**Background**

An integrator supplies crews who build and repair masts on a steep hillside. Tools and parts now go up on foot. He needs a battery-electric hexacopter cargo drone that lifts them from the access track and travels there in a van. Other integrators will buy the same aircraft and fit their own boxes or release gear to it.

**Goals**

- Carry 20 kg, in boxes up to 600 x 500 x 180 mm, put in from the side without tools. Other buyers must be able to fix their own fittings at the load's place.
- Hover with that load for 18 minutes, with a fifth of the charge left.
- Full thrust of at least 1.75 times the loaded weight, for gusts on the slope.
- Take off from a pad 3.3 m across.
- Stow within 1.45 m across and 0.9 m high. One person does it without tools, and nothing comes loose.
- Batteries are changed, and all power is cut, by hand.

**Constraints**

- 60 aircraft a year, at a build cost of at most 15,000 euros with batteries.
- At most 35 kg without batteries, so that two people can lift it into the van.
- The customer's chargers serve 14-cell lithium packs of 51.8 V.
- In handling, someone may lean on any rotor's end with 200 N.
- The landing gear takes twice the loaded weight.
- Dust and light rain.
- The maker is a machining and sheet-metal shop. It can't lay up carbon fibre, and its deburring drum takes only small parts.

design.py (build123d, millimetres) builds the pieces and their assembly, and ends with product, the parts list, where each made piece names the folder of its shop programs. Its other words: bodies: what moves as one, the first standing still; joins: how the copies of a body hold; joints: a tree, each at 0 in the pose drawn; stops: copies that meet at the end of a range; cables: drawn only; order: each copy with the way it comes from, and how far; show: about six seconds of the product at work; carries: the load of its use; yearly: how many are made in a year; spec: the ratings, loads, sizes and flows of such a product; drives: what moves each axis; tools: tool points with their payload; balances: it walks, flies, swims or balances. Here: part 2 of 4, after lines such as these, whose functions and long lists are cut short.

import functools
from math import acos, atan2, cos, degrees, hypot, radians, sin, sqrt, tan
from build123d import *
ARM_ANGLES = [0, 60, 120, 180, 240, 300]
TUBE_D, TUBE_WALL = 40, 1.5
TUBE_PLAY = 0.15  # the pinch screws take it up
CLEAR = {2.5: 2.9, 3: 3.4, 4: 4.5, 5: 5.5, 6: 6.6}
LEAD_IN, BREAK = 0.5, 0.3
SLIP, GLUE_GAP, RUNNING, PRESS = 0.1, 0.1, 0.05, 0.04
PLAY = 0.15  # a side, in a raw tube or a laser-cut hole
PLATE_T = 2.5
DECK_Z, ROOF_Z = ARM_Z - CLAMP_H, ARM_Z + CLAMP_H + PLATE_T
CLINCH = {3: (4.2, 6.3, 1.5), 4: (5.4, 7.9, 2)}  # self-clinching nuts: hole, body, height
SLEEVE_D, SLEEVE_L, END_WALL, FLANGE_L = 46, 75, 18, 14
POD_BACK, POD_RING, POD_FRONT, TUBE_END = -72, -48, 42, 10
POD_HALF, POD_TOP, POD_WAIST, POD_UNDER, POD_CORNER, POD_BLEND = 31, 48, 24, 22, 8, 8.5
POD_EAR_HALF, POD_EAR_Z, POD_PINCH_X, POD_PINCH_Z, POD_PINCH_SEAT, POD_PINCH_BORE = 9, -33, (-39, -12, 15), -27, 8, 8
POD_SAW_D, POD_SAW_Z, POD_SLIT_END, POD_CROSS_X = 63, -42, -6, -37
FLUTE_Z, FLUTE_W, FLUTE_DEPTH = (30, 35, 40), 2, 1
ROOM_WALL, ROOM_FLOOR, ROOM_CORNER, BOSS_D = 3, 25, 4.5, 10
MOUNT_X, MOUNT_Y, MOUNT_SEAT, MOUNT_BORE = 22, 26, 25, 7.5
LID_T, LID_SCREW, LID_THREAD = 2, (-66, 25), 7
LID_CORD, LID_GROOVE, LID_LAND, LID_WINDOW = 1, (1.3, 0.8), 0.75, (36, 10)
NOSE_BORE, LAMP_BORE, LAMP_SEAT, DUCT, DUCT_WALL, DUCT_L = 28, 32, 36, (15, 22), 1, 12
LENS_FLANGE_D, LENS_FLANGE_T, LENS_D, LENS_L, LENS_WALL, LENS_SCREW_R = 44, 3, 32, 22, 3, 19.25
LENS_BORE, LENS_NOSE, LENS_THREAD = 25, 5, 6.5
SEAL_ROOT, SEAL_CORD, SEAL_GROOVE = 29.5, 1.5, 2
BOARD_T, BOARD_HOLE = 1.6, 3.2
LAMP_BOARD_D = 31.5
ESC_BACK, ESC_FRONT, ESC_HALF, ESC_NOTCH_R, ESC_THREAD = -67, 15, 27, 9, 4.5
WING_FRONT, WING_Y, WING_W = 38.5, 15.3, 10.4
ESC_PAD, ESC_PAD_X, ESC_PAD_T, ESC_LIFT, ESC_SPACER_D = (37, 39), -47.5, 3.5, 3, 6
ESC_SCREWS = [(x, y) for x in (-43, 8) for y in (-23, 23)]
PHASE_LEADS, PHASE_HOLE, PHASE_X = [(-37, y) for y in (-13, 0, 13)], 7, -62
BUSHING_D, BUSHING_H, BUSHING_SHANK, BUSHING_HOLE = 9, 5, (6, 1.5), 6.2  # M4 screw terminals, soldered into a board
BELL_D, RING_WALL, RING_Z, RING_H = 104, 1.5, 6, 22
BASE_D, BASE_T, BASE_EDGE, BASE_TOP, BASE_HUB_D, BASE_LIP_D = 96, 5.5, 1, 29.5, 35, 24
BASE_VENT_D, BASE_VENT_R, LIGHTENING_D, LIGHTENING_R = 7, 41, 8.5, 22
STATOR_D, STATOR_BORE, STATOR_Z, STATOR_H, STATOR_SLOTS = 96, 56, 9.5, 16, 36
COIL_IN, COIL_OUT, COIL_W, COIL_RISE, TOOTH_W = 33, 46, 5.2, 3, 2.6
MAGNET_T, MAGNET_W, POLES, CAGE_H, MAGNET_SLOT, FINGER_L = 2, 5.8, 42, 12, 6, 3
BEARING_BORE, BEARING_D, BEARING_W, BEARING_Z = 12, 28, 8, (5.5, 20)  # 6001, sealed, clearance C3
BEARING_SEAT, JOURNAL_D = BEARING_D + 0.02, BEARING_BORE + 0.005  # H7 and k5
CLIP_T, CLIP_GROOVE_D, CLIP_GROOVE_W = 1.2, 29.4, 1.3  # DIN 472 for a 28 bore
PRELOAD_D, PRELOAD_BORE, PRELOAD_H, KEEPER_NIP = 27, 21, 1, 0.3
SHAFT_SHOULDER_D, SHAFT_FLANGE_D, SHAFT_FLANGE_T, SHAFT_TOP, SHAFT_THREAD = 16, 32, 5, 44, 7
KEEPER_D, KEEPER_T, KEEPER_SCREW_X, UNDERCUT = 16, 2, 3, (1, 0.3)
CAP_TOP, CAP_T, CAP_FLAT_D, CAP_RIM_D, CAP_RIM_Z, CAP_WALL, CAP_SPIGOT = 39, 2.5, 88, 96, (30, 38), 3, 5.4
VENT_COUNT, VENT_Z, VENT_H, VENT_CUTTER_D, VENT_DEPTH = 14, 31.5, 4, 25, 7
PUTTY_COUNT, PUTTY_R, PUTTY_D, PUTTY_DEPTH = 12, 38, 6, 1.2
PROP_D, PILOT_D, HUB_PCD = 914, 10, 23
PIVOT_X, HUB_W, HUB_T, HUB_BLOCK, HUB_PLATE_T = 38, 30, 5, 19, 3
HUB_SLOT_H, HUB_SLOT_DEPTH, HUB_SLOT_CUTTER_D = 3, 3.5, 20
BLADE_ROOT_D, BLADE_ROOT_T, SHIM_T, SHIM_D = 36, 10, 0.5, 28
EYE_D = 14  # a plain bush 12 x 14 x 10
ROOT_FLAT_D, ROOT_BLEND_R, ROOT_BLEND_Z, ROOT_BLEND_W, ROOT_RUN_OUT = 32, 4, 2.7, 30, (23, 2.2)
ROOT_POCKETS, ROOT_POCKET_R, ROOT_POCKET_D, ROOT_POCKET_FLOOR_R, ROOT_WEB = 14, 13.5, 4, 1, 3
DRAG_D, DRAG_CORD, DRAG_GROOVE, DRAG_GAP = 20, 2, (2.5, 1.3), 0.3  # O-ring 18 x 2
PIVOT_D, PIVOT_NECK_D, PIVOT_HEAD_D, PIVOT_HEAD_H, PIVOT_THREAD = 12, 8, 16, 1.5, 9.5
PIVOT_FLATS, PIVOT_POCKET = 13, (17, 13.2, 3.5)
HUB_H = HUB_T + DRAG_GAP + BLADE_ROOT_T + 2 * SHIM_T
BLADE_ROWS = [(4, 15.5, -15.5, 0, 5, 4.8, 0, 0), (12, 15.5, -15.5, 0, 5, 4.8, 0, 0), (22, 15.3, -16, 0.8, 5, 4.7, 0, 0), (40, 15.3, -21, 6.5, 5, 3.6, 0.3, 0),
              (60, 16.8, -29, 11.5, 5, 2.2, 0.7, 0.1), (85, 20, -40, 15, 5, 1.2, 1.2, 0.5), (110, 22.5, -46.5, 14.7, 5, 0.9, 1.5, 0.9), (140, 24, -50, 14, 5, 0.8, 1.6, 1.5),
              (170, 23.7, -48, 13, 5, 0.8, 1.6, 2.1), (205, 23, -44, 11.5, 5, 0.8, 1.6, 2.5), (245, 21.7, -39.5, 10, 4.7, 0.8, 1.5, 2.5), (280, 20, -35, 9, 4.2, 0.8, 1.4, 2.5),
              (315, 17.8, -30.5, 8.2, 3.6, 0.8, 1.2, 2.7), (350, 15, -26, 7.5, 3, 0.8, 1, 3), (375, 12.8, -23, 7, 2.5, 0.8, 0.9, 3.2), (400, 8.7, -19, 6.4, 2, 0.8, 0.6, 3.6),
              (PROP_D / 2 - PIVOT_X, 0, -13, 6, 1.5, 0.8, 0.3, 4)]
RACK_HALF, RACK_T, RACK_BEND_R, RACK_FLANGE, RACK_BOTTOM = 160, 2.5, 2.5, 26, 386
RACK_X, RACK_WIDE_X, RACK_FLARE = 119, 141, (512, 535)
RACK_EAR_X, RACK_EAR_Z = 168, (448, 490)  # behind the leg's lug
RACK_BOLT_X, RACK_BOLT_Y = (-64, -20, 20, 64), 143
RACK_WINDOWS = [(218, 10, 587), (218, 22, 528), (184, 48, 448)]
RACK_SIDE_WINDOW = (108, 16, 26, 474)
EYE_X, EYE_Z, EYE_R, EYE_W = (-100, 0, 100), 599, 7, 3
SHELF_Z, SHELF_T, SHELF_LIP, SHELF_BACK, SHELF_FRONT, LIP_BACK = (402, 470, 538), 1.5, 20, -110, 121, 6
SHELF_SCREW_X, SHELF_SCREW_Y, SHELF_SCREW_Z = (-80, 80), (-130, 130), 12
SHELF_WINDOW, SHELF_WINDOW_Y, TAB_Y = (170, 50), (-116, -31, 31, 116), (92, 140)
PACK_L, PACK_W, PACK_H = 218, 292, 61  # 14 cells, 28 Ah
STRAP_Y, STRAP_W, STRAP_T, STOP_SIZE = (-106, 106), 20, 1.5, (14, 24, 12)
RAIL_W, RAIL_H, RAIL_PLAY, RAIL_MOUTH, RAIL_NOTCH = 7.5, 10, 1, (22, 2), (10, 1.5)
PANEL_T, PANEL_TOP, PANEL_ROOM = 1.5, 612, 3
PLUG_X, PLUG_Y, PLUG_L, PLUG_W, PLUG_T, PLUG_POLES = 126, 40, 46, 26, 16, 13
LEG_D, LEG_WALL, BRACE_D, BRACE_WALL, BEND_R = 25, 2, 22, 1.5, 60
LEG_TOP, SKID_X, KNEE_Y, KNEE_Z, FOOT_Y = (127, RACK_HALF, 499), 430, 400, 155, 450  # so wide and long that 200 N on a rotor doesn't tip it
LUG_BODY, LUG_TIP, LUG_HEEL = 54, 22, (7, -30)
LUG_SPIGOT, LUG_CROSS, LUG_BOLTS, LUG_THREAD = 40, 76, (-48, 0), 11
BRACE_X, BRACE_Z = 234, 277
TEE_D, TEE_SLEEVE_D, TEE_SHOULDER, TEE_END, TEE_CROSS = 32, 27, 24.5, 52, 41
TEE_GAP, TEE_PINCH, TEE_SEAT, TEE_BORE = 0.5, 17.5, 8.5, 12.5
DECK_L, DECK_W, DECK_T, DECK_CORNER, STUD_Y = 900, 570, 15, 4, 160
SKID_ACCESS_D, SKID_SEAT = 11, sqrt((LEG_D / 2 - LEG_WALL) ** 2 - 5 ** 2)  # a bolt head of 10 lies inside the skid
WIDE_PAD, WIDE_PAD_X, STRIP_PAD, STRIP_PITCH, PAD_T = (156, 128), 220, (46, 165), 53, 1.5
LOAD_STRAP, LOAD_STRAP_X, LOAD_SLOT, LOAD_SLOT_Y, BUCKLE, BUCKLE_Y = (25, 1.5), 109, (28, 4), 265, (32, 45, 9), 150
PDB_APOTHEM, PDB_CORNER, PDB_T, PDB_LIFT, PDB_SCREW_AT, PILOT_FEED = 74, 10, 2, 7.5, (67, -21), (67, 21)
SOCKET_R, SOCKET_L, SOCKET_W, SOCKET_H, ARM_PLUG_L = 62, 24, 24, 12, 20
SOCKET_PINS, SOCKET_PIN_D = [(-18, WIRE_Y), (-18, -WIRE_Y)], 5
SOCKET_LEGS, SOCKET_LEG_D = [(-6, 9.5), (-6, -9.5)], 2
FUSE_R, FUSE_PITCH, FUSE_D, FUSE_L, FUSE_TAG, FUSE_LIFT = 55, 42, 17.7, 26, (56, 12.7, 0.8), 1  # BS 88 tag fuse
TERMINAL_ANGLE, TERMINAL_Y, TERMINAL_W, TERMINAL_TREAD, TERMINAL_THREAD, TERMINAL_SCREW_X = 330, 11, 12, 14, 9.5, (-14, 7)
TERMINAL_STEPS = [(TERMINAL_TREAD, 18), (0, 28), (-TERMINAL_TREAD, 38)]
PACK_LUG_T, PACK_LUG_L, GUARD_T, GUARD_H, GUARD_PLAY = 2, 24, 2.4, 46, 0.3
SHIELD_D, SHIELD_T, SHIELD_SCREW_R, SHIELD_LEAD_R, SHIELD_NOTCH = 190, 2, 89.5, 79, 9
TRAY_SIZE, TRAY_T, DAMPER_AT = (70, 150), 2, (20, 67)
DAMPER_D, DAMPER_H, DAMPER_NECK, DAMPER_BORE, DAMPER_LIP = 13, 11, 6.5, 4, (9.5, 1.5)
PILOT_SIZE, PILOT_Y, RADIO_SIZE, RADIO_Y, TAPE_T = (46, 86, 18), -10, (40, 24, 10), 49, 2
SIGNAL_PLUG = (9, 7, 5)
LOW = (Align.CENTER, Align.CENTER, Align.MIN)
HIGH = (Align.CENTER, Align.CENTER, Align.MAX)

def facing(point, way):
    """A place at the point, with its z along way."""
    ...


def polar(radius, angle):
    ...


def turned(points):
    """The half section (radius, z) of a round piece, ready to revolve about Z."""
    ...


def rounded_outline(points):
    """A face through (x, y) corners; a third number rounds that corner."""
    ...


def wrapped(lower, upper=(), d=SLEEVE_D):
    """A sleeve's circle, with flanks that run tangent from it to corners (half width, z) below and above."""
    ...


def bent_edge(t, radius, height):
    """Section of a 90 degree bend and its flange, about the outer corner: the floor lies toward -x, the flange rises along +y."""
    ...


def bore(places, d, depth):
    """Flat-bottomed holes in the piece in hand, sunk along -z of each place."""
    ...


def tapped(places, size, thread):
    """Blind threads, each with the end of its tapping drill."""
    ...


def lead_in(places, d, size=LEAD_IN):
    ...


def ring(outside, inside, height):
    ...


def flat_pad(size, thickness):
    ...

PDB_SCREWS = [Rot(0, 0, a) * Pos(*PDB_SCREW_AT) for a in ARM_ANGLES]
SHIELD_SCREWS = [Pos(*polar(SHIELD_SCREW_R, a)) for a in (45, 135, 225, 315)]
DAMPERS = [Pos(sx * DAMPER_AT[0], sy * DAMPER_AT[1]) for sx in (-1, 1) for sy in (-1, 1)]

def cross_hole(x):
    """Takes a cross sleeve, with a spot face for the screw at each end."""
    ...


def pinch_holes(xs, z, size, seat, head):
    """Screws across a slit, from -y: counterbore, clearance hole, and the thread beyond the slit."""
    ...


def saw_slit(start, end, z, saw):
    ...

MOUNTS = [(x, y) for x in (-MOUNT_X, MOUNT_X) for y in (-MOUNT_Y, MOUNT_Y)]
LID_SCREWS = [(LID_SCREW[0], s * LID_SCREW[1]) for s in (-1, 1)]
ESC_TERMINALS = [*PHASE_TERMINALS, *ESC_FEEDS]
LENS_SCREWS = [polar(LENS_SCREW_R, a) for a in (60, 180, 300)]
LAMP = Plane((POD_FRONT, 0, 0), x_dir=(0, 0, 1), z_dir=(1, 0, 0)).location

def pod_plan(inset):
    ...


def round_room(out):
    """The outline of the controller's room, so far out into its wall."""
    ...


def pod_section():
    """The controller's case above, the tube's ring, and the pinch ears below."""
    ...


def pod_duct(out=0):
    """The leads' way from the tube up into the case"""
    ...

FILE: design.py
def make_pod_housing():
    """Tube clamp, controller case and motor mount in one, with cooling flutes along its flanks."""
    with BuildPart() as pod:
        extrude(Plane.YZ.offset(POD_BACK) * pod_section(), POD_FRONT - POD_BACK)
        extrude(pod_plan(0), POD_TOP, both=True, mode=Mode.INTERSECT)
        with Locations((POD_RING, 0, POD_UNDER)):
            Box(SLEEVE_D, 2 * SLEEVE_D, 2 * SLEEVE_D, align=(Align.MAX, Align.CENTER, Align.MAX), mode=Mode.SUBTRACT)
        with Locations(*[(0, s * POD_HALF, z) for s in (-1, 1) for z in FLUTE_Z]):
            Box(-2 * POD_BACK, 2 * FLUTE_DEPTH, FLUTE_W, mode=Mode.SUBTRACT)
        mouth = facing((POD_RING, 0, 0), (-1, 0, 0))
        bore([mouth], TUBE_D + TUBE_PLAY, TUBE_END - POD_RING)
        bore([LAMP], NOSE_BORE, POD_FRONT - TUBE_END)
        bore([LAMP], LAMP_BORE, POD_FRONT - LAMP_SEAT)
        lead_in([LAMP], LAMP_BORE)
        tapped([LAMP * Pos(x, y) for x, y in LENS_SCREWS], 2.5, LENS_THREAD)
        extrude(Plane.XY.offset(ROOM_FLOOR) * pod_plan(ROOM_WALL), POD_TOP, mode=Mode.SUBTRACT)
        extrude(pod_duct(), ROOM_FLOOR, mode=Mode.SUBTRACT)
        with BuildSketch(Plane.XY.offset(POD_TOP)):
            add(round_room(LID_LAND + LID_GROOVE[0]))
            add(round_room(LID_LAND), mode=Mode.SUBTRACT)
        extrude(amount=-LID_GROOVE[1], mode=Mode.SUBTRACT)
        bore([Pos(x, y, POD_TOP) for x, y in MOUNTS], CLEAR[4], POD_TOP)
        bore([Pos(x, y, MOUNT_SEAT) for x, y in MOUNTS], MOUNT_BORE, 2 * SLEEVE_D)
        tapped([Pos(x, y, POD_TOP) for x, y in LID_SCREWS], 3, LID_THREAD)
        tapped([Pos(x, y, ROOM_FLOOR) for x, y in ESC_SCREWS], 3, ESC_THREAD)
        saw_slit(POD_SLIT_END, 2 * POD_BACK, POD_SAW_Z, POD_SAW_D)
        cross_hole(POD_CROSS_X)
        pinch_holes(POD_PINCH_X, POD_PINCH_Z, 4, POD_PINCH_SEAT, POD_PINCH_BORE)
    return pod.part


def make_pod_lid():
    """It goes on with the motor; the winding's tails are then screwed down through its window."""
    with BuildPart() as lid:
        with BuildSketch():
            add(pod_plan(0))
            for places, d in ((MOUNTS, CLEAR[4]), (LID_SCREWS, CLEAR[3]), (PHASE_LEADS, PHASE_HOLE)):
                with Locations(*places):
                    Circle(d / 2, mode=Mode.SUBTRACT)
            with Locations((PHASE_X, 0)):
                SlotOverall(*LID_WINDOW, rotation=90, mode=Mode.SUBTRACT)
        extrude(amount=LID_T)
    return lid.part


def make_lid_seal():
    """An O-ring laid round the room, inside all six screws"""
    path = round_room(LID_LAND + LID_GROOVE[0] / 2).wire()
    with BuildPart() as seal:
        with BuildSketch(Plane(path @ 0, z_dir=path % 0)):
            Circle(LID_CORD / 2)
        sweep(path=path)
    return seal.part


LENS_SPIGOT = POD_FRONT - LAMP_SEAT - BOARD_T - 2 * SLIP
SEAL_Z = -LENS_SPIGOT / 2 + 0.2


def make_lamp_lens():
    """It seats on its flange; its spigot carries the O-ring and stands just clear of the lamp board."""
    spigot, inside = (LAMP_BORE - SLIP) / 2, LENS_BORE / 2
    outline = [(0, LENS_L), (0, LENS_L - LENS_WALL), (inside, LENS_L - LENS_WALL), (inside, -LENS_SPIGOT), (spigot - LEAD_IN, -LENS_SPIGOT), (spigot, LEAD_IN - LENS_SPIGOT),
               (spigot, SEAL_Z - SEAL_GROOVE / 2), (SEAL_ROOT / 2, SEAL_Z - SEAL_GROOVE / 2), (SEAL_ROOT / 2, SEAL_Z + SEAL_GROOVE / 2), (spigot, SEAL_Z + SEAL_GROOVE / 2),
               (spigot, 0), (LENS_FLANGE_D / 2, 0), (LENS_FLANGE_D / 2, LENS_FLANGE_T), (LENS_D / 2, LENS_FLANGE_T), (LENS_D / 2, LENS_L, LENS_NOSE)]
    with BuildPart() as lens:
        revolve(Plane.XZ * rounded_outline(outline), Axis.Z)
        bore([Pos(x, y, LENS_FLANGE_T) for x, y in LENS_SCREWS], CLEAR[2.5], LENS_FLANGE_T)
    return lens.part


def make_lamp_board():
    with BuildPart() as board:
        Cylinder(LAMP_BOARD_D / 2, BOARD_T, align=LOW)
    return board.part


def make_speed_controller():
    """Three-phase bridge for 14 cells, sensorless. Two wings carry capacitors on either side of the duct"""
    with BuildPart() as board:
        with BuildSketch() as outline:
            with Locations(((ESC_BACK + ESC_FRONT) / 2, 0)):
                RectangleRounded(ESC_FRONT - ESC_BACK, 2 * ESC_HALF, 3)
            with Locations((WING_FRONT / 2, -WING_Y), (WING_FRONT / 2, WING_Y)):
                RectangleRounded(WING_FRONT, WING_W, 1.5)
            fillet(outline.vertices().filter_by(lambda v: abs(v.X - ESC_FRONT) < 0.01 and abs(v.Y) < WING_Y + WING_W / 2 + 0.01), 1)
            with Locations(*[(-MOUNT_X, s * (MOUNT_Y + 3.5)) for s in (-1, 1)], *[(ESC_BACK, s * ESC_HALF) for s in (-1, 1)]):
                Circle(ESC_NOTCH_R, mode=Mode.SUBTRACT)
            for places, d in ((ESC_SCREWS, BOARD_HOLE), (ESC_TERMINALS, BUSHING_HOLE)):
                with Locations(*places):
                    Circle(d / 2, mode=Mode.SUBTRACT)
        extrude(amount=BOARD_T)
    return board.part


def make_thermal_pad():
    """Squeezed down to the four spacers, it carries the bridge's heat into the housing"""
    return flat_pad(ESC_PAD, ESC_PAD_T)


def make_screw_terminal():
    with BuildPart() as terminal:
        Cylinder(BUSHING_D / 2, BUSHING_H, align=LOW)
        Cylinder(BUSHING_SHANK[0] / 2, BUSHING_SHANK[1], align=HIGH)
        Hole(4 / 2)
    return terminal.part


def barrel_z(wire):
    return wire / 2 + 0.7


def ring_lug(size, wire, length, thickness):
    """A crimp lug that lies on z = 0 round its screw; its sleeved barrel ends at x = length."""
    with BuildPart() as lug:
        with BuildSketch():
            Circle(size + 0.25)
            Rectangle(2 * size, wire, align=(Align.MIN, Align.CENTER))
            Circle(size / 2 + PLAY, mode=Mode.SUBTRACT)
        extrude(amount=thickness)
        with BuildSketch(Plane.YZ.offset(length)):
            with Locations((0, barrel_z(wire))):
                Circle(wire / 2 + 0.5)
        extrude(amount=1.5 * size - length)
    return lug.part


# ---------------------------------------------------------------- motors
BASE_VENTS = [polar(BASE_VENT_R, side + a) for side in (90, 270) for a in (-16, 0, 16)]
LIGHTENING = [polar(LIGHTENING_R, 30 * k) for k in range(12)]
HUB_SCREWS = [polar(HUB_PCD / 2, a) for a in (45, 135, 225, 315)]
BEARING_TOP = BEARING_Z[1] + BEARING_W
RING_BORE, RING_TOP = BELL_D - 2 * RING_WALL, RING_Z + RING_H
CAP_UNDER = CAP_TOP - CAP_T


SEAT_R, SEAT_TOP, CLIP_Z = (STATOR_BORE - GLUE_GAP) / 2, STATOR_Z + STATOR_H, BEARING_Z[0] - PRELOAD_H - CLIP_T
BASE_OUTLINE = [(BASE_HUB_D / 2, BASE_TOP), (BASE_HUB_D / 2, SEAT_TOP), (SEAT_R - LEAD_IN, SEAT_TOP), (SEAT_R, SEAT_TOP - LEAD_IN), (SEAT_R, STATOR_Z), (SEAT_R + 2, STATOR_Z),
                (SEAT_R + 2, BASE_T), (BASE_D / 2, BASE_T), (BASE_D / 2, BASE_EDGE)]


def make_motor_base():
    """Both bearings slide in from below. The upper one is bonded against the lip that takes the lift; a wave washer on the circlip preloads the lower one."""
    hole = BEARING_SEAT / 2
    with BuildPart() as base:
        revolve(turned([*BASE_OUTLINE, (BASE_D / 2 - BASE_EDGE, 0), (hole + LEAD_IN, 0), (hole, LEAD_IN), (hole, CLIP_Z), (CLIP_GROOVE_D / 2, CLIP_Z), (CLIP_GROOVE_D / 2, CLIP_Z + CLIP_GROOVE_W),
                        (hole, CLIP_Z + CLIP_GROOVE_W), (hole, BEARING_TOP), (BASE_LIP_D / 2, BEARING_TOP), (BASE_LIP_D / 2, BASE_TOP)][::-1]), Axis.Z)
        bore([Pos(x, y, SEAT_TOP) for x, y in LIGHTENING], LIGHTENING_D, SEAT_TOP)
        for places, d in ((BASE_VENTS, BASE_VENT_D), (MOUNTS, 4), (PHASE_LEADS, PHASE_HOLE)):
            bore([Pos(x, y, BASE_T) for x, y in places], d, BASE_T)
    return base.part


def make_stator():
    """Laminated core with its windings"""
    with BuildPart() as stator:
        with BuildSketch():
            Circle(COIL_IN)
            with PolarLocations((COIL_IN + STATOR_D / 2) / 2 - 1, STATOR_SLOTS):
                Rectangle(STATOR_D / 2 - COIL_IN + 2, TOOTH_W)
            Circle(STATOR_BORE / 2, mode=Mode.SUBTRACT)
        extrude(amount=STATOR_H)
        with Locations((0, 0, STATOR_H / 2)):
            with PolarLocations((COIL_IN + COIL_OUT) / 2, STATOR_SLOTS):
                Box(COIL_OUT - COIL_IN + 1, COIL_W, STATOR_H + 2 * COIL_RISE)
    return stator.part


def make_magnets():
    """42 neodymium magnets, north and south in turn, in their locating cage"""
    outside = (RING_BORE - GLUE_GAP) / 2
    with BuildPart() as magnets:
        with BuildSketch():
            Circle(outside)
            Circle(outside - MAGNET_T / 4, mode=Mode.SUBTRACT)
        extrude(amount=CAGE_H)
        with BuildSketch():
            with PolarLocations(outside - MAGNET_T / 2 - 0.1, POLES):
                Rectangle(MAGNET_T - 0.2, MAGNET_W)
        extrude(amount=STATOR_H)
    return magnets.part


def make_rotor_ring():
    """The magnets' back iron."""
    with BuildPart() as band:
        Cylinder(BELL_D / 2, RING_H, align=LOW)
        Hole(RING_BORE / 2)
        chamfer(band.edges().filter_by(GeomType.CIRCLE), BREAK)
    return band.part


CAP_FOOT, CAP_HOLE, SPIGOT_R = RING_TOP - CAP_SPIGOT, PILOT_D - 0.05, (RING_BORE - GLUE_GAP) / 2
CAP_HOLLOW = [(BELL_D / 2 - CAP_WALL, CAP_FOOT), (BELL_D / 2 - CAP_WALL, RING_TOP + 1), (CAP_RIM_D / 2 - CAP_WALL, CAP_UNDER)]
CAP_SKIRT = [(SPIGOT_R - BREAK, CAP_FOOT), (SPIGOT_R, CAP_FOOT + BREAK), (SPIGOT_R, RING_TOP), (BELL_D / 2, RING_TOP)]
CAP_CROWN = [(BELL_D / 2, CAP_RIM_Z[0]), (CAP_RIM_D / 2, CAP_RIM_Z[1]), (CAP_FLAT_D / 2, CAP_TOP)]
VENT_R = BELL_D / 2 - VENT_DEPTH + VENT_CUTTER_D / 2
PUTTY = [polar(PUTTY_R, 360 * k / PUTTY_COUNT) for k in range(PUTTY_COUNT)]


def make_rotor_cap():
    """The slots in its rim pump air through the windings. Fingers on its spigot reach between the magnets and take the motor's torque from them.
    The finished bell is spun and balanced to G 6.3 with epoxy putty in the ring of pockets under its crown."""
    with BuildPart() as cap:
        revolve(turned([(CAP_HOLE / 2, CAP_UNDER), *CAP_HOLLOW[::-1], *CAP_SKIRT, *CAP_CROWN, (CAP_HOLE / 2, CAP_TOP)]), Axis.Z)
        with Locations((0, 0, VENT_Z)):
            with PolarLocations(VENT_R, VENT_COUNT):
                Cylinder(VENT_CUTTER_D / 2, VENT_H, align=LOW, mode=Mode.SUBTRACT)
        with Locations((0, 0, CAP_FOOT)):
            with PolarLocations(SPIGOT_R, POLES):
                Box(2 * CAP_WALL, MAGNET_SLOT, FINGER_L, align=LOW, mode=Mode.SUBTRACT)
        bore([Pos(x, y, CAP_TOP) for x, y in HUB_SCREWS], CLEAR[4], CAP_T)
        bore([facing((x, y, CAP_UNDER), (0, 0, -1)) for x, y in PUTTY], PUTTY_D, PUTTY_DEPTH)
    return cap.part


JOURNAL_R, PILOT_R, FLANGE_Z, SHAFT_FOOT = JOURNAL_D / 2, (PILOT_D - 0.02) / 2, CAP_UNDER - SHAFT_FLANGE_T, BEARING_Z[0] + KEEPER_NIP
SHAFT_BELOW = [(JOURNAL_R - LEAD_IN, SHAFT_FOOT), (JOURNAL_R, SHAFT_FOOT + LEAD_IN), (JOURNAL_R, BEARING_TOP), (SHAFT_SHOULDER_D / 2, BEARING_TOP), (SHAFT_SHOULDER_D / 2, FLANGE_Z),
               (SHAFT_FLANGE_D / 2, FLANGE_Z), (SHAFT_FLANGE_D / 2, CAP_UNDER)]
SHAFT_ABOVE = [(PILOT_R, CAP_UNDER), (PILOT_R, SHAFT_TOP - LEAD_IN), (PILOT_R - LEAD_IN, SHAFT_TOP)]
KEEPER_SCREWS = [(-KEEPER_SCREW_X, 0), (KEEPER_SCREW_X, 0)]
KEEPER_THREADS = [facing((x, y, SHAFT_FOOT), (0, 0, -1)) for x, y in KEEPER_SCREWS]


def make_rotor_shaft():
    """The hub's four screws clamp the cap to its flange; the journal is ground to k5"""
    with BuildPart() as shaft:
        revolve(turned([(0, SHAFT_FOOT), *SHAFT_BELOW, *SHAFT_ABOVE, (0, SHAFT_TOP)]), Axis.Z)
        with BuildSketch(Plane.XZ):
            with Locations((JOURNAL_R - UNDERCUT[1], BEARING_TOP)):
                Rectangle(2 * UNDERCUT[1], UNDERCUT[0], align=(Align.MIN, Align.MAX))
        revolve(axis=Axis.Z, mode=Mode.SUBTRACT)
        tapped(KEEPER_THREADS, 3, SHAFT_THREAD)
        bore([Pos(x, y, CAP_UNDER) for x, y in HUB_SCREWS], 4, SHAFT_FLANGE_T)
    return shaft.part


SPACER_H = BEARING_Z[1] - BEARING_Z[0] - BEARING_W


def make_bearing_spacer():
    """Between the inner rings"""
    return ring(SHAFT_SHOULDER_D, BEARING_BORE + SLIP, SPACER_H)


def make_shaft_keeper():
    """Clamps both inner rings and their spacer to the shaft's shoulder. Its two screws stand off the axis, so neither sense of turning undoes them"""
    with BuildPart() as keeper:
        Cylinder(KEEPER_D / 2, KEEPER_T, align=LOW)
        bore([Pos(x, y, KEEPER_T) for x, y in KEEPER_SCREWS], CLEAR[3], KEEPER_T)
    return keeper.part


# ---------------------------------------------------------------- propellers
PIVOTS = [(-PIVOT_X, 0), (PIVOT_X, 0)]
HUB_SLOT_Y = (HUB_W + HUB_SLOT_CUTTER_D) / 2 - HUB_SLOT_DEPTH


def hub_outline():
    with BuildSketch() as outline:
        SlotCenterToCenter(2 * PIVOT_X, HUB_W)
        Circle(PILOT_D / 2, mode=Mode.SUBTRACT)
        with Locations(*HUB_SCREWS):
            Circle(CLEAR[4] / 2, mode=Mode.SUBTRACT)
    return outline.sketch


def make_hub():
    """An O-ring in each blade's seat presses the root and its washers up against the plate, with the same drag whatever the root's moulded thickness."""
    with BuildPart() as hub:
        extrude(hub_outline(), HUB_H)
        with Locations(*[(s * (HUB_BLOCK + PIVOT_X / 2), 0, HUB_T) for s in (-1, 1)]):
            Box(PIVOT_X, 2 * HUB_W, HUB_H, align=LOW, mode=Mode.SUBTRACT)
        with BuildSketch(Plane.XY.offset(HUB_T)):
            with Locations(*PIVOTS):
                Circle((DRAG_D + DRAG_GROOVE[0]) / 2)
                Circle((DRAG_D - DRAG_GROOVE[0]) / 2, mode=Mode.SUBTRACT)
        extrude(amount=-DRAG_GROOVE[1], mode=Mode.SUBTRACT)
        bore([Pos(x, y, HUB_T) for x, y in PIVOTS], PIVOT_D, HUB_T)
        with BuildSketch():
            with Locations(*PIVOTS):
                RectangleRounded(*PIVOT_POCKET)
        extrude(amount=PIVOT_HEAD_H, mode=Mode.SUBTRACT)
        with Locations((0, -HUB_SLOT_Y, HUB_T), (0, HUB_SLOT_Y, HUB_T)):
            Cylinder(HUB_SLOT_CUTTER_D / 2, HUB_SLOT_H, align=LOW, mode=Mode.SUBTRACT)
    return hub.part


def make_hub_plate():
    with BuildPart() as plate:
        extrude(hub_outline(), HUB_PLATE_T)
        bore([Pos(x, y, HUB_PLATE_T) for x, y in PIVOTS], PIVOT_NECK_D, HUB_PLATE_T)
    return plate.part


PIVOT_TOP, SHANK_R, NECK_R = HUB_H + HUB_PLATE_T - 2 * SLIP, (PIVOT_D - RUNNING) / 2, (PIVOT_NECK_D - RUNNING) / 2
PIVOT_OUTLINE = [(NECK_R - BREAK, PIVOT_TOP), (NECK_R, PIVOT_TOP - BREAK), (NECK_R, HUB_H), (SHANK_R - BREAK, HUB_H), (SHANK_R, HUB_H - BREAK), (SHANK_R, PIVOT_HEAD_H),
                 (PIVOT_HEAD_D / 2, PIVOT_HEAD_H), (PIVOT_HEAD_D / 2, SLIP)]


def make_blade_pin():
    """Its shoulder sets the gap in which the blade swings; the flats of its head lie in the hub's pocket and hold it while its screw is driven"""
    with BuildPart() as pin:
        revolve(turned([(0, SLIP), *PIVOT_OUTLINE[::-1], (0, PIVOT_TOP)]), Axis.Z)
        with Locations(*[(0, s * (PIVOT_FLATS + PIVOT_D) / 2, 0) for s in (-1, 1)]):
            Box(PIVOT_HEAD_D, PIVOT_D, PIVOT_HEAD_H, align=LOW, mode=Mode.SUBTRACT)
        tapped([Pos(0, 0, PIVOT_TOP)], 5, PIVOT_THREAD)
    return pin.part


def make_blade_washer():
    return ring(SHIM_D, PIVOT_D + 0.3, SHIM_T)


def blade_line(row, side):
    """Points of a blade section from the leading to the trailing edge: side is 1 for its back, -1 for its face, 0 for its camber line."""
    x, lead, trail, angle, thick, land, camber, droop = row
    points = []
    for u in (0, 0.04, 0.14, 0.32, 0.55, 0.8, 1):
        y = lead + (trail - lead) * u
        body = (thick - land) * 3.08 * sqrt(u) * (1 - u) ** 1.5  # thickest at a quarter of the chord
        points.append((x, y, y * tan(radians(angle)) - droop + 4 * camber * u * (1 - u) + side * (land + body) / 2))
    return points


BLADE_STEPS = [0, 0.07, 0.18, 0.35, 0.57, 0.8, 1]


def blade_section(row):
    back, face = blade_line(row, 1), blade_line(row, -1)
    return Face(Wire([Edge.make_spline(back, parameters=BLADE_STEPS), Edge.make_line(back[-1], face[-1]),
                      Edge.make_spline(face, parameters=BLADE_STEPS), Edge.make_line(face[0], back[0])]))


def root_section(*upper):
    """The half section of a blade's root, alike on both faces, from the (radius, z) corners of its upper one."""
    lower = [(r, -z, *corner) for r, z, *corner in reversed(upper)]
    return Plane.XZ * rounded_outline([(0, BLADE_ROOT_T / 2), *upper, *lower, (0, -BLADE_ROOT_T / 2)])


@functools.cache
def make_blade_anticlockwise():
    """The root pulls 4.6 kN on its bush at full speed, and bends once a turn in forward flight. Round-bottomed pockets in each face keep its walls even; the ribs between them
    carry the bending to the eye, and the shank is blended into the rim. Nose-heavy sections keep flutter above 5000 rpm.
    Blades are weighed and paired, and each propeller is balanced on a mandrel by sanding the heavier tip."""
    half, mouth, draft = BLADE_ROOT_T / 2, ROOT_POCKET_D / 2, 0.1
    flat, edge = (ROOT_FLAT_D / 2, half), (BLADE_ROOT_D / 2, half / 3)
    foot = flat[0] + (edge[0] - flat[0]) * (half - ROOT_BLEND_Z) / (half - edge[1])
    with BuildPart() as blend:
        revolve(root_section(flat, (foot, ROOT_BLEND_Z, ROOT_BLEND_R), ROOT_RUN_OUT), Axis.Z)
        Box(BLADE_ROOT_D, ROOT_BLEND_W, 2 * BLADE_ROOT_T, align=(Align.MIN, Align.CENTER, Align.CENTER), mode=Mode.INTERSECT)
    with BuildPart() as pocket:
        revolve(Plane.XZ * rounded_outline([(0, ROOT_WEB / 2), (mouth - draft, ROOT_WEB / 2, ROOT_POCKET_FLOOR_R), (mouth, half), (0, half)]), Axis.Z)
    with BuildPart() as blade:
        loft([blade_section(row) for row in BLADE_ROWS])
        revolve(root_section(flat, edge), Axis.Z)
        add(blend.part)
        with Locations(Location(), Rot(180, 0, 0)):
            with PolarLocations(ROOT_POCKET_R, ROOT_POCKETS, 180 / ROOT_POCKETS):
                add(pocket.part, mode=Mode.SUBTRACT)
        Hole((EYE_D + GLUE_GAP) / 2)
    return blade.part


def make_blade_clockwise():
    with BuildPart() as blade:
        add(mirror(make_blade_anticlockwise(), Plane.XZ, mode=Mode.PRIVATE))
    return blade.part


# ---------------------------------------------------------------- landing gear and payload board
LEG_LEAN = (SKID_X - LEG_TOP[0]) / (LEG_TOP[2] - LEG_D / 2)
LEG_START = Vector(LEG_TOP)
LEG_KNEE = Vector(LEG_TOP[0] + LEG_LEAN * (LEG_TOP[2] - KNEE_Z), KNEE_Y, KNEE_Z)
LEG_FOOT = Vector(SKID_X, FOOT_Y, LEG_D / 2)
LEG_WAY = (LEG_KNEE - LEG_START).normalized()
HOOP_NORMAL = Vector(1, 0, LEG_LEAN).normalized()
BRACE_JOINT = LEG_START + LEG_WAY * ((BRACE_X - LEG_TOP[0]) / LEG_WAY.X)
BRACE_WAY = Vector(1, 0, 0).cross(LEG_WAY).normalized() * -1
BRACE_KNEE = BRACE_JOINT + BRACE_WAY * ((BRACE_Z - BRACE_JOINT.Z) / BRACE_WAY.Z)


def flipped(v, side=-1):
    return Vector(v.X, side * v.Y, v.Z)


def both_sides(points):
    return [*points, *map(flipped, reversed(points))]


HOOP_PATH = both_sides([LEG_START + LEG_WAY * LUG_BODY, LEG_KNEE, LEG_FOOT])
BRACE_PATH = both_sides([BRACE_JOINT + BRACE_WAY * (TEE_SHOULDER + PLAY), BRACE_KNEE])
# The lug's z runs down the leg and its y away from the rack; a tee's z runs into the brace and its y along the leg.
LUGS = [Plane(flipped(LEG_START, s), x_dir=HOOP_NORMAL * -s, z_dir=flipped(LEG_WAY, s)).location for s in (1, -1)]
TEES = [Plane(flipped(BRACE_JOINT, s), x_dir=flipped(BRACE_WAY.cross(LEG_WAY), s), z_dir=flipped(BRACE_WAY, s)).location for s in (1, -1)]
LUG_SLANT = degrees(acos(sqrt(1 - LEG_WAY.Y ** 2)))
LUG_FACE = Plane((0, 0, 0), x_dir=(1, 0, 0), z_dir=(0, cos(radians(LUG_SLANT)), sin(radians(LUG_SLANT)))).location


def across(z, reach):
    """A place on the -x side of a lug or tee, looking outward."""
    return facing((-reach, 0, z), (-1, 0, 0))


def bent_tube(path, d, wall):
    with BuildPart() as tube:
        with BuildLine() as line:
            FilletPolyline(*path, radius=BEND_R)
        with BuildSketch(Plane(path[0], z_dir=path[1] - path[0])):
            Circle(d / 2)
            Circle(d / 2 - wall, mode=Mode.SUBTRACT)
        sweep(path=line.wire())
    return tube.part


def make_leg_hoop():
    with BuildPart() as hoop:
        add(bent_tube(HOOP_PATH, LEG_D, LEG_WALL))
        bore([lug * across(LUG_CROSS, LEG_D) for lug in LUGS], CLEAR[5], 2 * LEG_D)
        bore([Pos(SKID_X, y, LEG_D) for y in (-STUD_Y, STUD_Y)], CLEAR[6], LEG_D)
        bore([Pos(SKID_X, y, LEG_D / 2) for y in (-STUD_Y, STUD_Y)], SKID_ACCESS_D, LEG_D)
    return hoop.part


def make_brace():
    with BuildPart() as brace:
        add(bent_tube(BRACE_PATH, BRACE_D, BRACE_WALL))
        bore([tee * across(TEE_CROSS, BRACE_D) for tee in TEES], CLEAR[4], 2 * BRACE_D)
    return brace.part


LUG_SPIGOT_D = LEG_D - 2 * (LEG_WALL + PLAY)
LUG_THREADS = [LUG_FACE * Pos(0, y) * Rot(180, 0, 0) for y in LUG_BOLTS]


def lug_section():
    return wrapped([LUG_HEEL], d=LEG_D)


def make_leg_lug():
    """A spigot for the leg on a gusseted foot, which two screws from inside the rack draw onto its side."""
    with BuildPart() as lug:
        extrude(Plane.XY.offset(LUG_BODY) * lug_section(), -LUG_BODY - LUG_TIP)
        with Locations((0, 0, LUG_BODY)):
            Cylinder(LUG_SPIGOT_D / 2, LUG_SPIGOT, align=LOW)
        chamfer(lug.edges().sort_by(Axis.Z)[-1], 2 * LEAD_IN)
        split(bisect_by=Plane(LUG_FACE), keep=Keep.TOP)
        tapped(LUG_THREADS[:1], 6, LUG_THREAD)
        bore(LUG_THREADS[1:], 6, LEG_D)
        bore([across(LUG_CROSS, LEG_D)], CLEAR[5], 2 * LEG_D)
    return lug.part


def tee_section(length):
    """One shell round the leg, in the YZ plane, carried on so far toward the brace."""
    with BuildSketch(Plane.YZ) as section:
        Circle(TEE_D / 2)
        Rectangle(TEE_D, length, align=(Align.CENTER, Align.MIN))
        Circle(LEG_D / 2, mode=Mode.SUBTRACT)
        with Locations((TEE_GAP, 0)):
            Rectangle(TEE_D, 2 * length, align=(Align.MIN, Align.CENTER), mode=Mode.INTERSECT)
    return section.sketch


def tee_sleeve():
    with BuildSketch(Plane.XY.offset(TEE_END)) as sleeve:
        Circle(TEE_SLEEVE_D / 2)
        Circle(BRACE_D / 2, mode=Mode.SUBTRACT)
        with Locations((0, TEE_GAP)):
            Rectangle(TEE_D, TEE_D, align=(Align.CENTER, Align.MIN), mode=Mode.INTERSECT)
    return sleeve.sketch


TEE_HOLES = [(facing((0, TEE_D / 2, z), (0, 1, 0)), CLEAR[size]) for z, size in ((TEE_PINCH, 5), (TEE_CROSS, 4))]


def make_brace_clamp():
    """Half a tee, with the leg along x. The bolt between leg and brace draws two of them onto both, so the leg needs no hole where it bends most."""
    with BuildPart() as shell:
        extrude(tee_section(TEE_SHOULDER), TEE_D / 2, both=True)
        extrude(tee_sleeve(), TEE_SHOULDER - TEE_END)
        for place, d in TEE_HOLES:
            bore([place], d, TEE_D)
        bore([TEE_HOLES[0][0]], TEE_BORE, TEE_D / 2 - TEE_SEAT)
    return shell.part


STUDS = [(x, y) for x in (-SKID_X, SKID_X) for y in (-STUD_Y, STUD_Y)]


def make_payload_board():
    with BuildPart() as board:
        with BuildSketch():
            RectangleRounded(DECK_L, DECK_W, DECK_CORNER)
            with Locations(*STUDS):
                Circle(CLEAR[6] / 2, mode=Mode.SUBTRACT)
            with Locations(*[(x, y) for x in (-LOAD_STRAP_X, LOAD_STRAP_X) for y in (-LOAD_SLOT_Y, LOAD_SLOT_Y)]):
                SlotOverall(*LOAD_SLOT, mode=Mode.SUBTRACT)
        extrude(amount=DECK_T)
    return board.part


def make_load_strap():
    """Runs under the board, up through two slots and over the load's box; drawn closed on the empty board"""
    width, thick = LOAD_STRAP
    length = 2 * LOAD_SLOT_Y - thick
    with BuildPart() as strap:
        with BuildSketch(Plane.YZ):
            with Locations((0, DECK_T / 2)):
                RectangleRounded(length + 2 * thick, DECK_T + 2 * thick, thick)
                Rectangle(length, DECK_T, mode=Mode.SUBTRACT)
        extrude(amount=width / 2, both=True)
        with Locations((0, BUCKLE_Y, DECK_T)):
            Box(*BUCKLE, align=LOW)
    return strap.part


def make_wide_pad():
    """Hook-and-loop tape that holds the load's box."""
    return flat_pad(WIDE_PAD, PAD_T)


def make_strip_pad():
    return flat_pad(STRIP_PAD, PAD_T)


# ---------------------------------------------------------------- battery rack
RACK_TOP = DECK_Z - PLATE_T
SHELF_HALF = RACK_HALF - RACK_T

LUG_HOLES = [(lug * LUG_FACE * Pos(0, y)).position for lug in LUGS[:1] for y in LUG_BOLTS]
PANEL_X = SHELF_FRONT + PANEL_T


def make_rack_side():
    """The +y side, in the aircraft's frame. It carries the shelves and two legs."""
    bend = RACK_T + RACK_BEND_R
    right = [(RACK_WIDE_X, RACK_BOTTOM, 4), (RACK_EAR_X, RACK_EAR_Z[0], 10), (RACK_WIDE_X, RACK_EAR_Z[1], 10),
             (RACK_WIDE_X, RACK_FLARE[0], 10), (RACK_X, RACK_FLARE[1], 10), (RACK_X, RACK_TOP - bend)]
    side_x, side_w, side_h, side_z = RACK_SIDE_WINDOW
    with BuildPart() as side:
        with BuildSketch(Plane.XZ.offset(-RACK_HALF)):
            add(rounded_outline([*right, *((-x, *rest) for x, *rest in reversed(right))]))
            for width, height, z in RACK_WINDOWS:
                with Locations((0, z)):
                    RectangleRounded(width, height, 3, mode=Mode.SUBTRACT)
            with Locations((-side_x, side_z), (side_x, side_z)):
                RectangleRounded(side_w, side_h, 3, mode=Mode.SUBTRACT)
            for x in EYE_X:
                SlotArc(Edge.make_three_point_arc((x + EYE_R, EYE_Z), (x, EYE_Z + EYE_R), (x - EYE_R, EYE_Z)), EYE_W, mode=Mode.SUBTRACT)
            with Locations(*[(x, z + SHELF_SCREW_Z) for x in SHELF_SCREW_X for z in SHELF_Z]):
                Circle(CLEAR[4] / 2, mode=Mode.SUBTRACT)
            with Locations(*[(s * hole.X, hole.Z) for s in (-1, 1) for hole in LUG_HOLES]):
                Circle(CLEAR[6] / 2, mode=Mode.SUBTRACT)
        extrude(amount=RACK_T)
        extrude(Plane((0, RACK_HALF, RACK_TOP), x_dir=(0, 0, 1), z_dir=(1, 0, 0)) * bent_edge(RACK_T, RACK_BEND_R, RACK_FLANGE), RACK_X, both=True)
        bore([Pos(x, RACK_BOLT_Y, RACK_TOP) for x in RACK_BOLT_X], CLEAR[5], RACK_T)
    return side.part


# Places on the outside of a shelf's lips, looking outward: four on its sides, two at the front
SHELF_SIDES = [facing((x, s * SHELF_HALF, SHELF_SCREW_Z), (0, s, 0)) for s in (-1, 1) for x in SHELF_SCREW_X]
SHELF_ENDS = [facing((SHELF_FRONT, y, SHELF_SCREW_Z), (1, 0, 0)) for y in SHELF_SCREW_Y]


def make_shelf():
    bend = 2 * SHELF_T
    lip = bent_edge(SHELF_T, SHELF_T, SHELF_LIP)
    with BuildPart() as shelf:
        with BuildSketch():
            with Locations((SHELF_BACK, 0)):
                Rectangle(SHELF_FRONT - LIP_BACK - SHELF_BACK, 2 * (SHELF_HALF - bend), align=(Align.MIN, Align.CENTER))
            with Locations(*[(SHELF_FRONT - bend, s * sum(TAB_Y) / 2) for s in (-1, 1)]):
                Rectangle(LIP_BACK, TAB_Y[1] - TAB_Y[0], align=(Align.MAX, Align.CENTER))
            with Locations(*[(0, y) for y in SHELF_WINDOW_Y]):
                RectangleRounded(*SHELF_WINDOW, 12, mode=Mode.SUBTRACT)
        extrude(amount=SHELF_T)
        for s in (-1, 1):
            extrude(Plane(((SHELF_BACK + SHELF_FRONT - LIP_BACK) / 2, s * SHELF_HALF, 0), x_dir=(0, s, 0), z_dir=(s, 0, 0)) * lip, (SHELF_FRONT - LIP_BACK - SHELF_BACK) / 2, both=True)
            extrude(Plane((SHELF_FRONT, s * sum(TAB_Y) / 2, 0), x_dir=(1, 0, 0), z_dir=(0, -1, 0)) * lip, (TAB_Y[1] - TAB_Y[0]) / 2, both=True)
        bore([*SHELF_SIDES, *SHELF_ENDS], CLINCH[4][0], SHELF_T)
    return shelf.part


def make_pack_rail():
    """Guides a pack in and keeps it off the shelf's screws; y counts from its working face"""
    front = SHELF_FRONT - LIP_BACK
    with BuildPart() as rail:
        with BuildSketch():
            Polygon((SHELF_BACK, RAIL_W - RAIL_MOUTH[1]), (SHELF_BACK + RAIL_MOUTH[0], 0), (front, 0), (front, RAIL_W), (SHELF_BACK, RAIL_W), align=None)
            with Locations(*[(x, RAIL_W) for x in SHELF_SCREW_X]):
                Rectangle(RAIL_NOTCH[0], 2 * RAIL_NOTCH[1], mode=Mode.SUBTRACT)
        extrude(amount=RAIL_H / 2, both=True)
    return rail.part


PACK_TOP, STRAP_SLOT_H = SHELF_T + PACK_H, SHELF_Z[1] - SHELF_Z[0] - SHELF_T - PACK_H
PACK_SOCKET = Pos(PLUG_X - SHELF_BACK, PLUG_Y, PACK_H / 2)


def make_plug_panel():
    """Closes the rack's front and stiffens it sideways. The packs' sockets stand out through it, and their straps stay threaded in its slots; drawn on the y and z of the aircraft."""
    with BuildPart() as panel:
        with BuildSketch():
            with Locations((0, SHELF_Z[0])):
                RectangleRounded(2 * TAB_Y[1], PANEL_TOP - SHELF_Z[0], 4, align=(Align.CENTER, Align.MIN))
            with Locations(*[(PLUG_Y, z + PACK_TOP - PACK_H / 2) for z in SHELF_Z]):
                RectangleRounded(PLUG_L + 2 * PANEL_ROOM, PLUG_W + 2 * PANEL_ROOM, PANEL_ROOM, mode=Mode.SUBTRACT)
            with Locations(*[(y, z + PACK_TOP + STRAP_SLOT_H / 2) for y in STRAP_Y for z in SHELF_Z]):
                SlotCenterToCenter(STRAP_W + 1, STRAP_SLOT_H, mode=Mode.SUBTRACT)
            with Locations(*[(y, z + SHELF_SCREW_Z) for y in SHELF_SCREW_Y for z in SHELF_Z]):
                Circle(CLEAR[4] / 2, mode=Mode.SUBTRACT)
        extrude(amount=PANEL_T)
    return panel.part


def make_pack():
    """It has no leads: its socket is built into its front end."""
    with BuildPart() as pack:
        Box(PACK_L, PACK_W, PACK_H, align=(Align.MIN, Align.CENTER, Align.MIN))
        fillet(pack.edges().filter_by(Axis.X), 4)
        with Locations(PACK_SOCKET):
            add(power_socket(PLUG_X - SHELF_BACK - PACK_L, PLUG_L, PLUG_W))
    return pack.part


def make_strap():
    """Runs under a shelf, up the panel and back over the pack, and is buckled at the open rear"""
    length = PANEL_X - SHELF_BACK
    with BuildPart() as strap:
        with BuildSketch(Plane.XZ):
            with Locations((length / 2, PACK_TOP / 2)):
                RectangleRounded(length + 2 * STRAP_T, PACK_TOP + 2 * STRAP_T, STRAP_T)
                Rectangle(length, PACK_TOP, mode=Mode.SUBTRACT)
        extrude(amount=STRAP_W / 2, both=True)
    return strap.part


def make_pack_stop():
    """Foam that the pack is pushed against"""
    return flat_pad(STOP_SIZE[:2], STOP_SIZE[2])


# ---------------------------------------------------------------- power and control
PDB_Z = DECK_Z + PDB_LIFT
PDB_TOP = PDB_Z + PDB_T
TRAY_Z = ROOF_Z + SHIELD_T + DAMPER_H
PILOT_Z = TRAY_Z + TRAY_T + TAPE_T
NOSE = 10
SOCKET_SEATS = [Rot(0, 0, a) * Pos(SOCKET_R, 0) for a in ARM_ANGLES]
FUSE_SEATS = [Rot(0, 0, a + 30) * Pos(FUSE_R, 0) for a in ARM_ANGLES]
FUSE_ENDS = [(-FUSE_PITCH / 2, 0), (FUSE_PITCH / 2, 0)]
TERMINAL_FEET = [Rot(0, 0, TERMINAL_ANGLE) * Pos(0, s * TERMINAL_Y) for s in (1, -1)]
TERMINAL_L = len(TERMINAL_STEPS) * TERMINAL_TREAD
PILOT_FEEDS = [Rot(0, 0, a) * Pos(*PILOT_FEED) for a in (0, 180)]
# Sockets on the flight controller's sides, looking outward: six throttles, two supplies, antenna and radio
PILOT_PORTS = [facing((s * PILOT_SIZE[0] / 2, y, PILOT_SIZE[2] / 2), (s, 0, 0))
               for s, y in ((1, -12), (1, 16), (-1, 16), (-1, -12), (-1, -26), (1, -26), (1, 2), (-1, 2), (1, 32), (-1, 32))]


def make_power_board():
    """Heavy copper planes from the two terminals through six fuses to the arms' sockets; shunts, and two 5 V supplies. It is lacquered, but for its contacts."""
    with BuildPart() as board:
        with BuildSketch() as outline:
            RegularPolygon(PDB_APOTHEM, len(ARM_ANGLES), major_radius=False, rotation=30)
            fillet(outline.vertices(), PDB_CORNER)
            with Locations(*SOCKET_SEATS):
                RectangleRounded(PDB_APOTHEM, SOCKET_W + 4, 2, align=(Align.MIN, Align.CENTER), mode=Mode.SUBTRACT)
            for seats, places, d in ((PDB_SCREWS, [(0, 0)], BOARD_HOLE), (SOCKET_SEATS, SOCKET_PINS, SOCKET_PIN_D + 2 * PLAY), (SOCKET_SEATS, SOCKET_LEGS, SOCKET_LEG_D + 2 * PLAY),
                                     (FUSE_SEATS, FUSE_ENDS, BUSHING_HOLE), (TERMINAL_FEET, [(x, 0) for x in TERMINAL_SCREW_X], CLEAR[4])):
                with Locations(*seats):
                    with Locations(*places):
                        Circle(d / 2, mode=Mode.SUBTRACT)
        extrude(amount=PDB_T)
    return board.part


TERMINAL_TOPS = [Pos(x, 0, z) for x, z in TERMINAL_STEPS]
TERMINAL_THREADS = [facing((x, 0, 0), (0, 0, -1)) for x in TERMINAL_SCREW_X]


def make_power_terminal():
    """A bus bar, screwed down on its pad through the board; the screws are live, and their heads bear on bare pads of the same pole. Each step takes the lug of one pack's lead."""
    with BuildPart() as terminal:
        for x, z in TERMINAL_STEPS:
            with Locations((x, 0)):
                Box(TERMINAL_TREAD, TERMINAL_W, z, align=LOW)
        tapped(TERMINAL_TOPS, 5, TERMINAL_THREAD)
        tapped(TERMINAL_THREADS, 4, TERMINAL_THREAD)
    return terminal.part


def make_terminal_guard():
    """Insulating walls between and round the two bus bars and their lugs; open toward the leads."""
    room = TERMINAL_Y + TERMINAL_W / 2 + GUARD_PLAY
    with BuildPart() as guard:
        with BuildSketch():
            RectangleRounded(TERMINAL_L + 2 * (GUARD_PLAY + GUARD_T), 2 * (room + GUARD_T), 1)
            with Locations(*[(-TERMINAL_L / 2 - GUARD_PLAY, s * (room + GUARD_T) / 2) for s in (-1, 1)]):
                Rectangle(2 * TERMINAL_L, room - GUARD_T, align=(Align.MIN, Align.CENTER), mode=Mode.SUBTRACT)
        extrude(amount=GUARD_H)
    return guard.part


def make_arm_fuse():
    with BuildPart() as fuse:
        Box(*FUSE_TAG, align=LOW)
        bore([Pos(x, y, FUSE_TAG[2]) for x, y in FUSE_ENDS], CLEAR[4], FUSE_TAG[2])
        with Locations((0, 0, FUSE_LIFT + FUSE_D / 2 - BUSHING_H)):
            Cylinder(FUSE_D / 2, FUSE_L, rotation=(0, 90, 0))
    return fuse.part


def make_shield():
    """An insulating lid on the top plate's hatch, which keeps drips and loose screws off the power board. It carries the dampers, and is notched for the signal leads."""
    with BuildPart() as shield:
        with BuildSketch():
            Circle(SHIELD_D / 2)
            with PolarLocations(SHIELD_D / 2, len(ARM_ANGLES)):
                SlotCenterToCenter(SHIELD_D - 2 * SHIELD_LEAD_R, SHIELD_NOTCH, mode=Mode.SUBTRACT)
            for places, d in ((SHIELD_SCREWS, CLEAR[3]), (DAMPERS, DAMPER_NECK)):
                with Locations(*places):
                    Circle(d / 2, mode=Mode.SUBTRACT)
        extrude(amount=SHIELD_T)
    return shield.part


def make_tray():
    with BuildPart() as tray:
        with BuildSketch():
            RectangleRounded(*TRAY_SIZE, 8)
            with Locations(*DAMPERS):
                Circle(DAMPER_NECK / 2, mode=Mode.SUBTRACT)
        extrude(amount=TRAY_T)
    return tray.part


def make_controller_pad():
    return flat_pad((PILOT_SIZE[0] - 6, PILOT_SIZE[1] - 6), TAPE_T)


def make_damper():
    """A hollow ball, buttoned into shield and tray. Four of them carry 0.17 kg at 22 Hz, half the rotors' slowest speed in flight."""
    neck, lip, hole, top = DAMPER_NECK / 2, DAMPER_LIP[0] / 2, DAMPER_BORE / 2, DAMPER_H + TRAY_T
    with BuildPart() as damper:
        with BuildSketch(Plane.XZ):
            with BuildLine():
                Polyline((lip, DAMPER_H), (neck, DAMPER_H), (neck, top), (lip, top), (neck, top + DAMPER_LIP[1]), (hole, top + DAMPER_LIP[1]), (hole, DAMPER_H - 1))
                ThreePointArc((hole, DAMPER_H - 1), (DAMPER_D / 2 - 1, DAMPER_H / 2), (hole, 1))
                Polyline((hole, 1), (hole, -SHIELD_T - DAMPER_LIP[1]), (neck, -SHIELD_T - DAMPER_LIP[1]), (lip, -SHIELD_T), (neck, -SHIELD_T), (neck, 0), (lip, 0))
                ThreePointArc((lip, 0), (DAMPER_D / 2, DAMPER_H / 2), (lip, DAMPER_H))
            make_face()
        revolve(axis=Axis.Z)
    return damper.part


def make_flight_controller():
    with BuildPart() as case:
        Box(*PILOT_SIZE, align=LOW)
        chamfer(case.edges().group_by(Axis.Z)[-1], 3)
        with Locations(*PILOT_PORTS):
            Box(SIGNAL_PLUG[2], SIGNAL_PLUG[0], 3, align=HIGH, mode=Mode.SUBTRACT)
    return case.part


def make_signal_plug():
    with BuildPart() as plug:
        with Locations((0, 0, -3)):
            Box(SIGNAL_PLUG[2] + PRESS, SIGNAL_PLUG[0] + PRESS, SIGNAL_PLUG[1], align=LOW)
    return plug.part


def make_radio():
    with BuildPart() as case:
        Box(*RADIO_SIZE, align=LOW)
        chamfer(case.edges().group_by(Axis.Z)[-1], 1.5)
    return case.part


def plug_nose(width, height, tight=0):
    """A power plug's nose across x, keyed by two cut corners."""
    with BuildSketch() as nose:
        Rectangle(width - 3 + tight, height - 3 + tight)
        chamfer(nose.vertices().group_by(Axis.X)[0], 2)
    return Plane.YZ.offset(-NOSE) * nose.sketch


def power_socket(length, width, height):
    """Its mouth is at x = 0 and faces +x."""
    with BuildPart() as socket:
        Box(length, width, height, align=(Align.MAX, Align.CENTER, Align.CENTER))
        chamfer(socket.edges().filter_by(Axis.X), 1)
        extrude(plug_nose(width, height), NOSE, mode=Mode.SUBTRACT)
    return socket.part


def make_arm_socket():
    """Two power pins, and two legs that take the plug's push and pull."""
    with BuildPart() as socket:
        add(power_socket(SOCKET_L, SOCKET_W, SOCKET_H))
        for places, d in ((SOCKET_PINS, SOCKET_PIN_D), (SOCKET_LEGS, SOCKET_LEG_D)):
            with Locations(*[(x, y, -SOCKET_H / 2) for x, y in places]):
                Cylinder(d / 2, PDB_T + 1, align=HIGH)
    return socket.part


def power_plug(length, width, height):
    with BuildPart() as plug:
        Box(length, width, height, align=(Align.MIN, Align.CENTER, Align.CENTER))
        chamfer(plug.edges().filter_by(Axis.X), 1)
        extrude(plug_nose(width, height, PRESS), NOSE)
    return plug.part


def grommet(length, width, wall=None, plate=PLATE_T):
    """Lines a slot or hole of that size in a plate; with no wall, it shuts it."""
    def outline(grow):
        with BuildSketch() as shape:
            SlotOverall(length + 2 * grow, width + 2 * grow, rotation=90) if length > width else Circle(width / 2 + grow)
        return shape.sketch
    with BuildPart() as lining:
        extrude(outline(0), plate)
        extrude(Pos(0, 0, plate) * outline(1.5), 1)
        extrude(outline(1.5), -1)
        if wall:
            extrude(outline(-wall), 2 * plate, both=True, mode=Mode.SUBTRACT)
    return lining.part


# ---------------------------------------------------------------- standard parts
def cap_screw(size, length):
    """ISO 4762"""
    head, key = {2.5: (4.5, 2), 3: (5.5, 2.5), 4: (7, 3), 5: (8.5, 4), 6: (10, 5)}[size]
    with BuildPart() as screw:
        Cylinder(head / 2, size, align=LOW)
        Cylinder(size / 2, length, align=HIGH)
        with BuildSketch(Plane.XY.offset(size)):
            RegularPolygon(key / 2, 6, major_radius=False)
        extrude(amount=-size / 2, mode=Mode.SUBTRACT)
    return screw.part


def button_screw(size, length):
    """ISO 7380"""
    head, height, key = {3: (5.7, 1.65, 2), 4: (7.6, 2.2, 2.5), 5: (9.5, 2.75, 3), 6: (10.5, 3.3, 4)}[size]
    with BuildPart() as screw:
        revolve(turned([(0, -length), (size / 2, -length), (size / 2, 0), (head / 2, 0), (head / 2, 0.15 * height), (0.45 * head, 0.4 * height), (0.65 * key, height), (0, height)]), Axis.Z)
        with BuildSketch(Plane.XY.offset(height)):
            RegularPolygon(key / 2, 6, major_radius=False)
        extrude(amount=-0.6 * height, mode=Mode.SUBTRACT)
    return screw.part
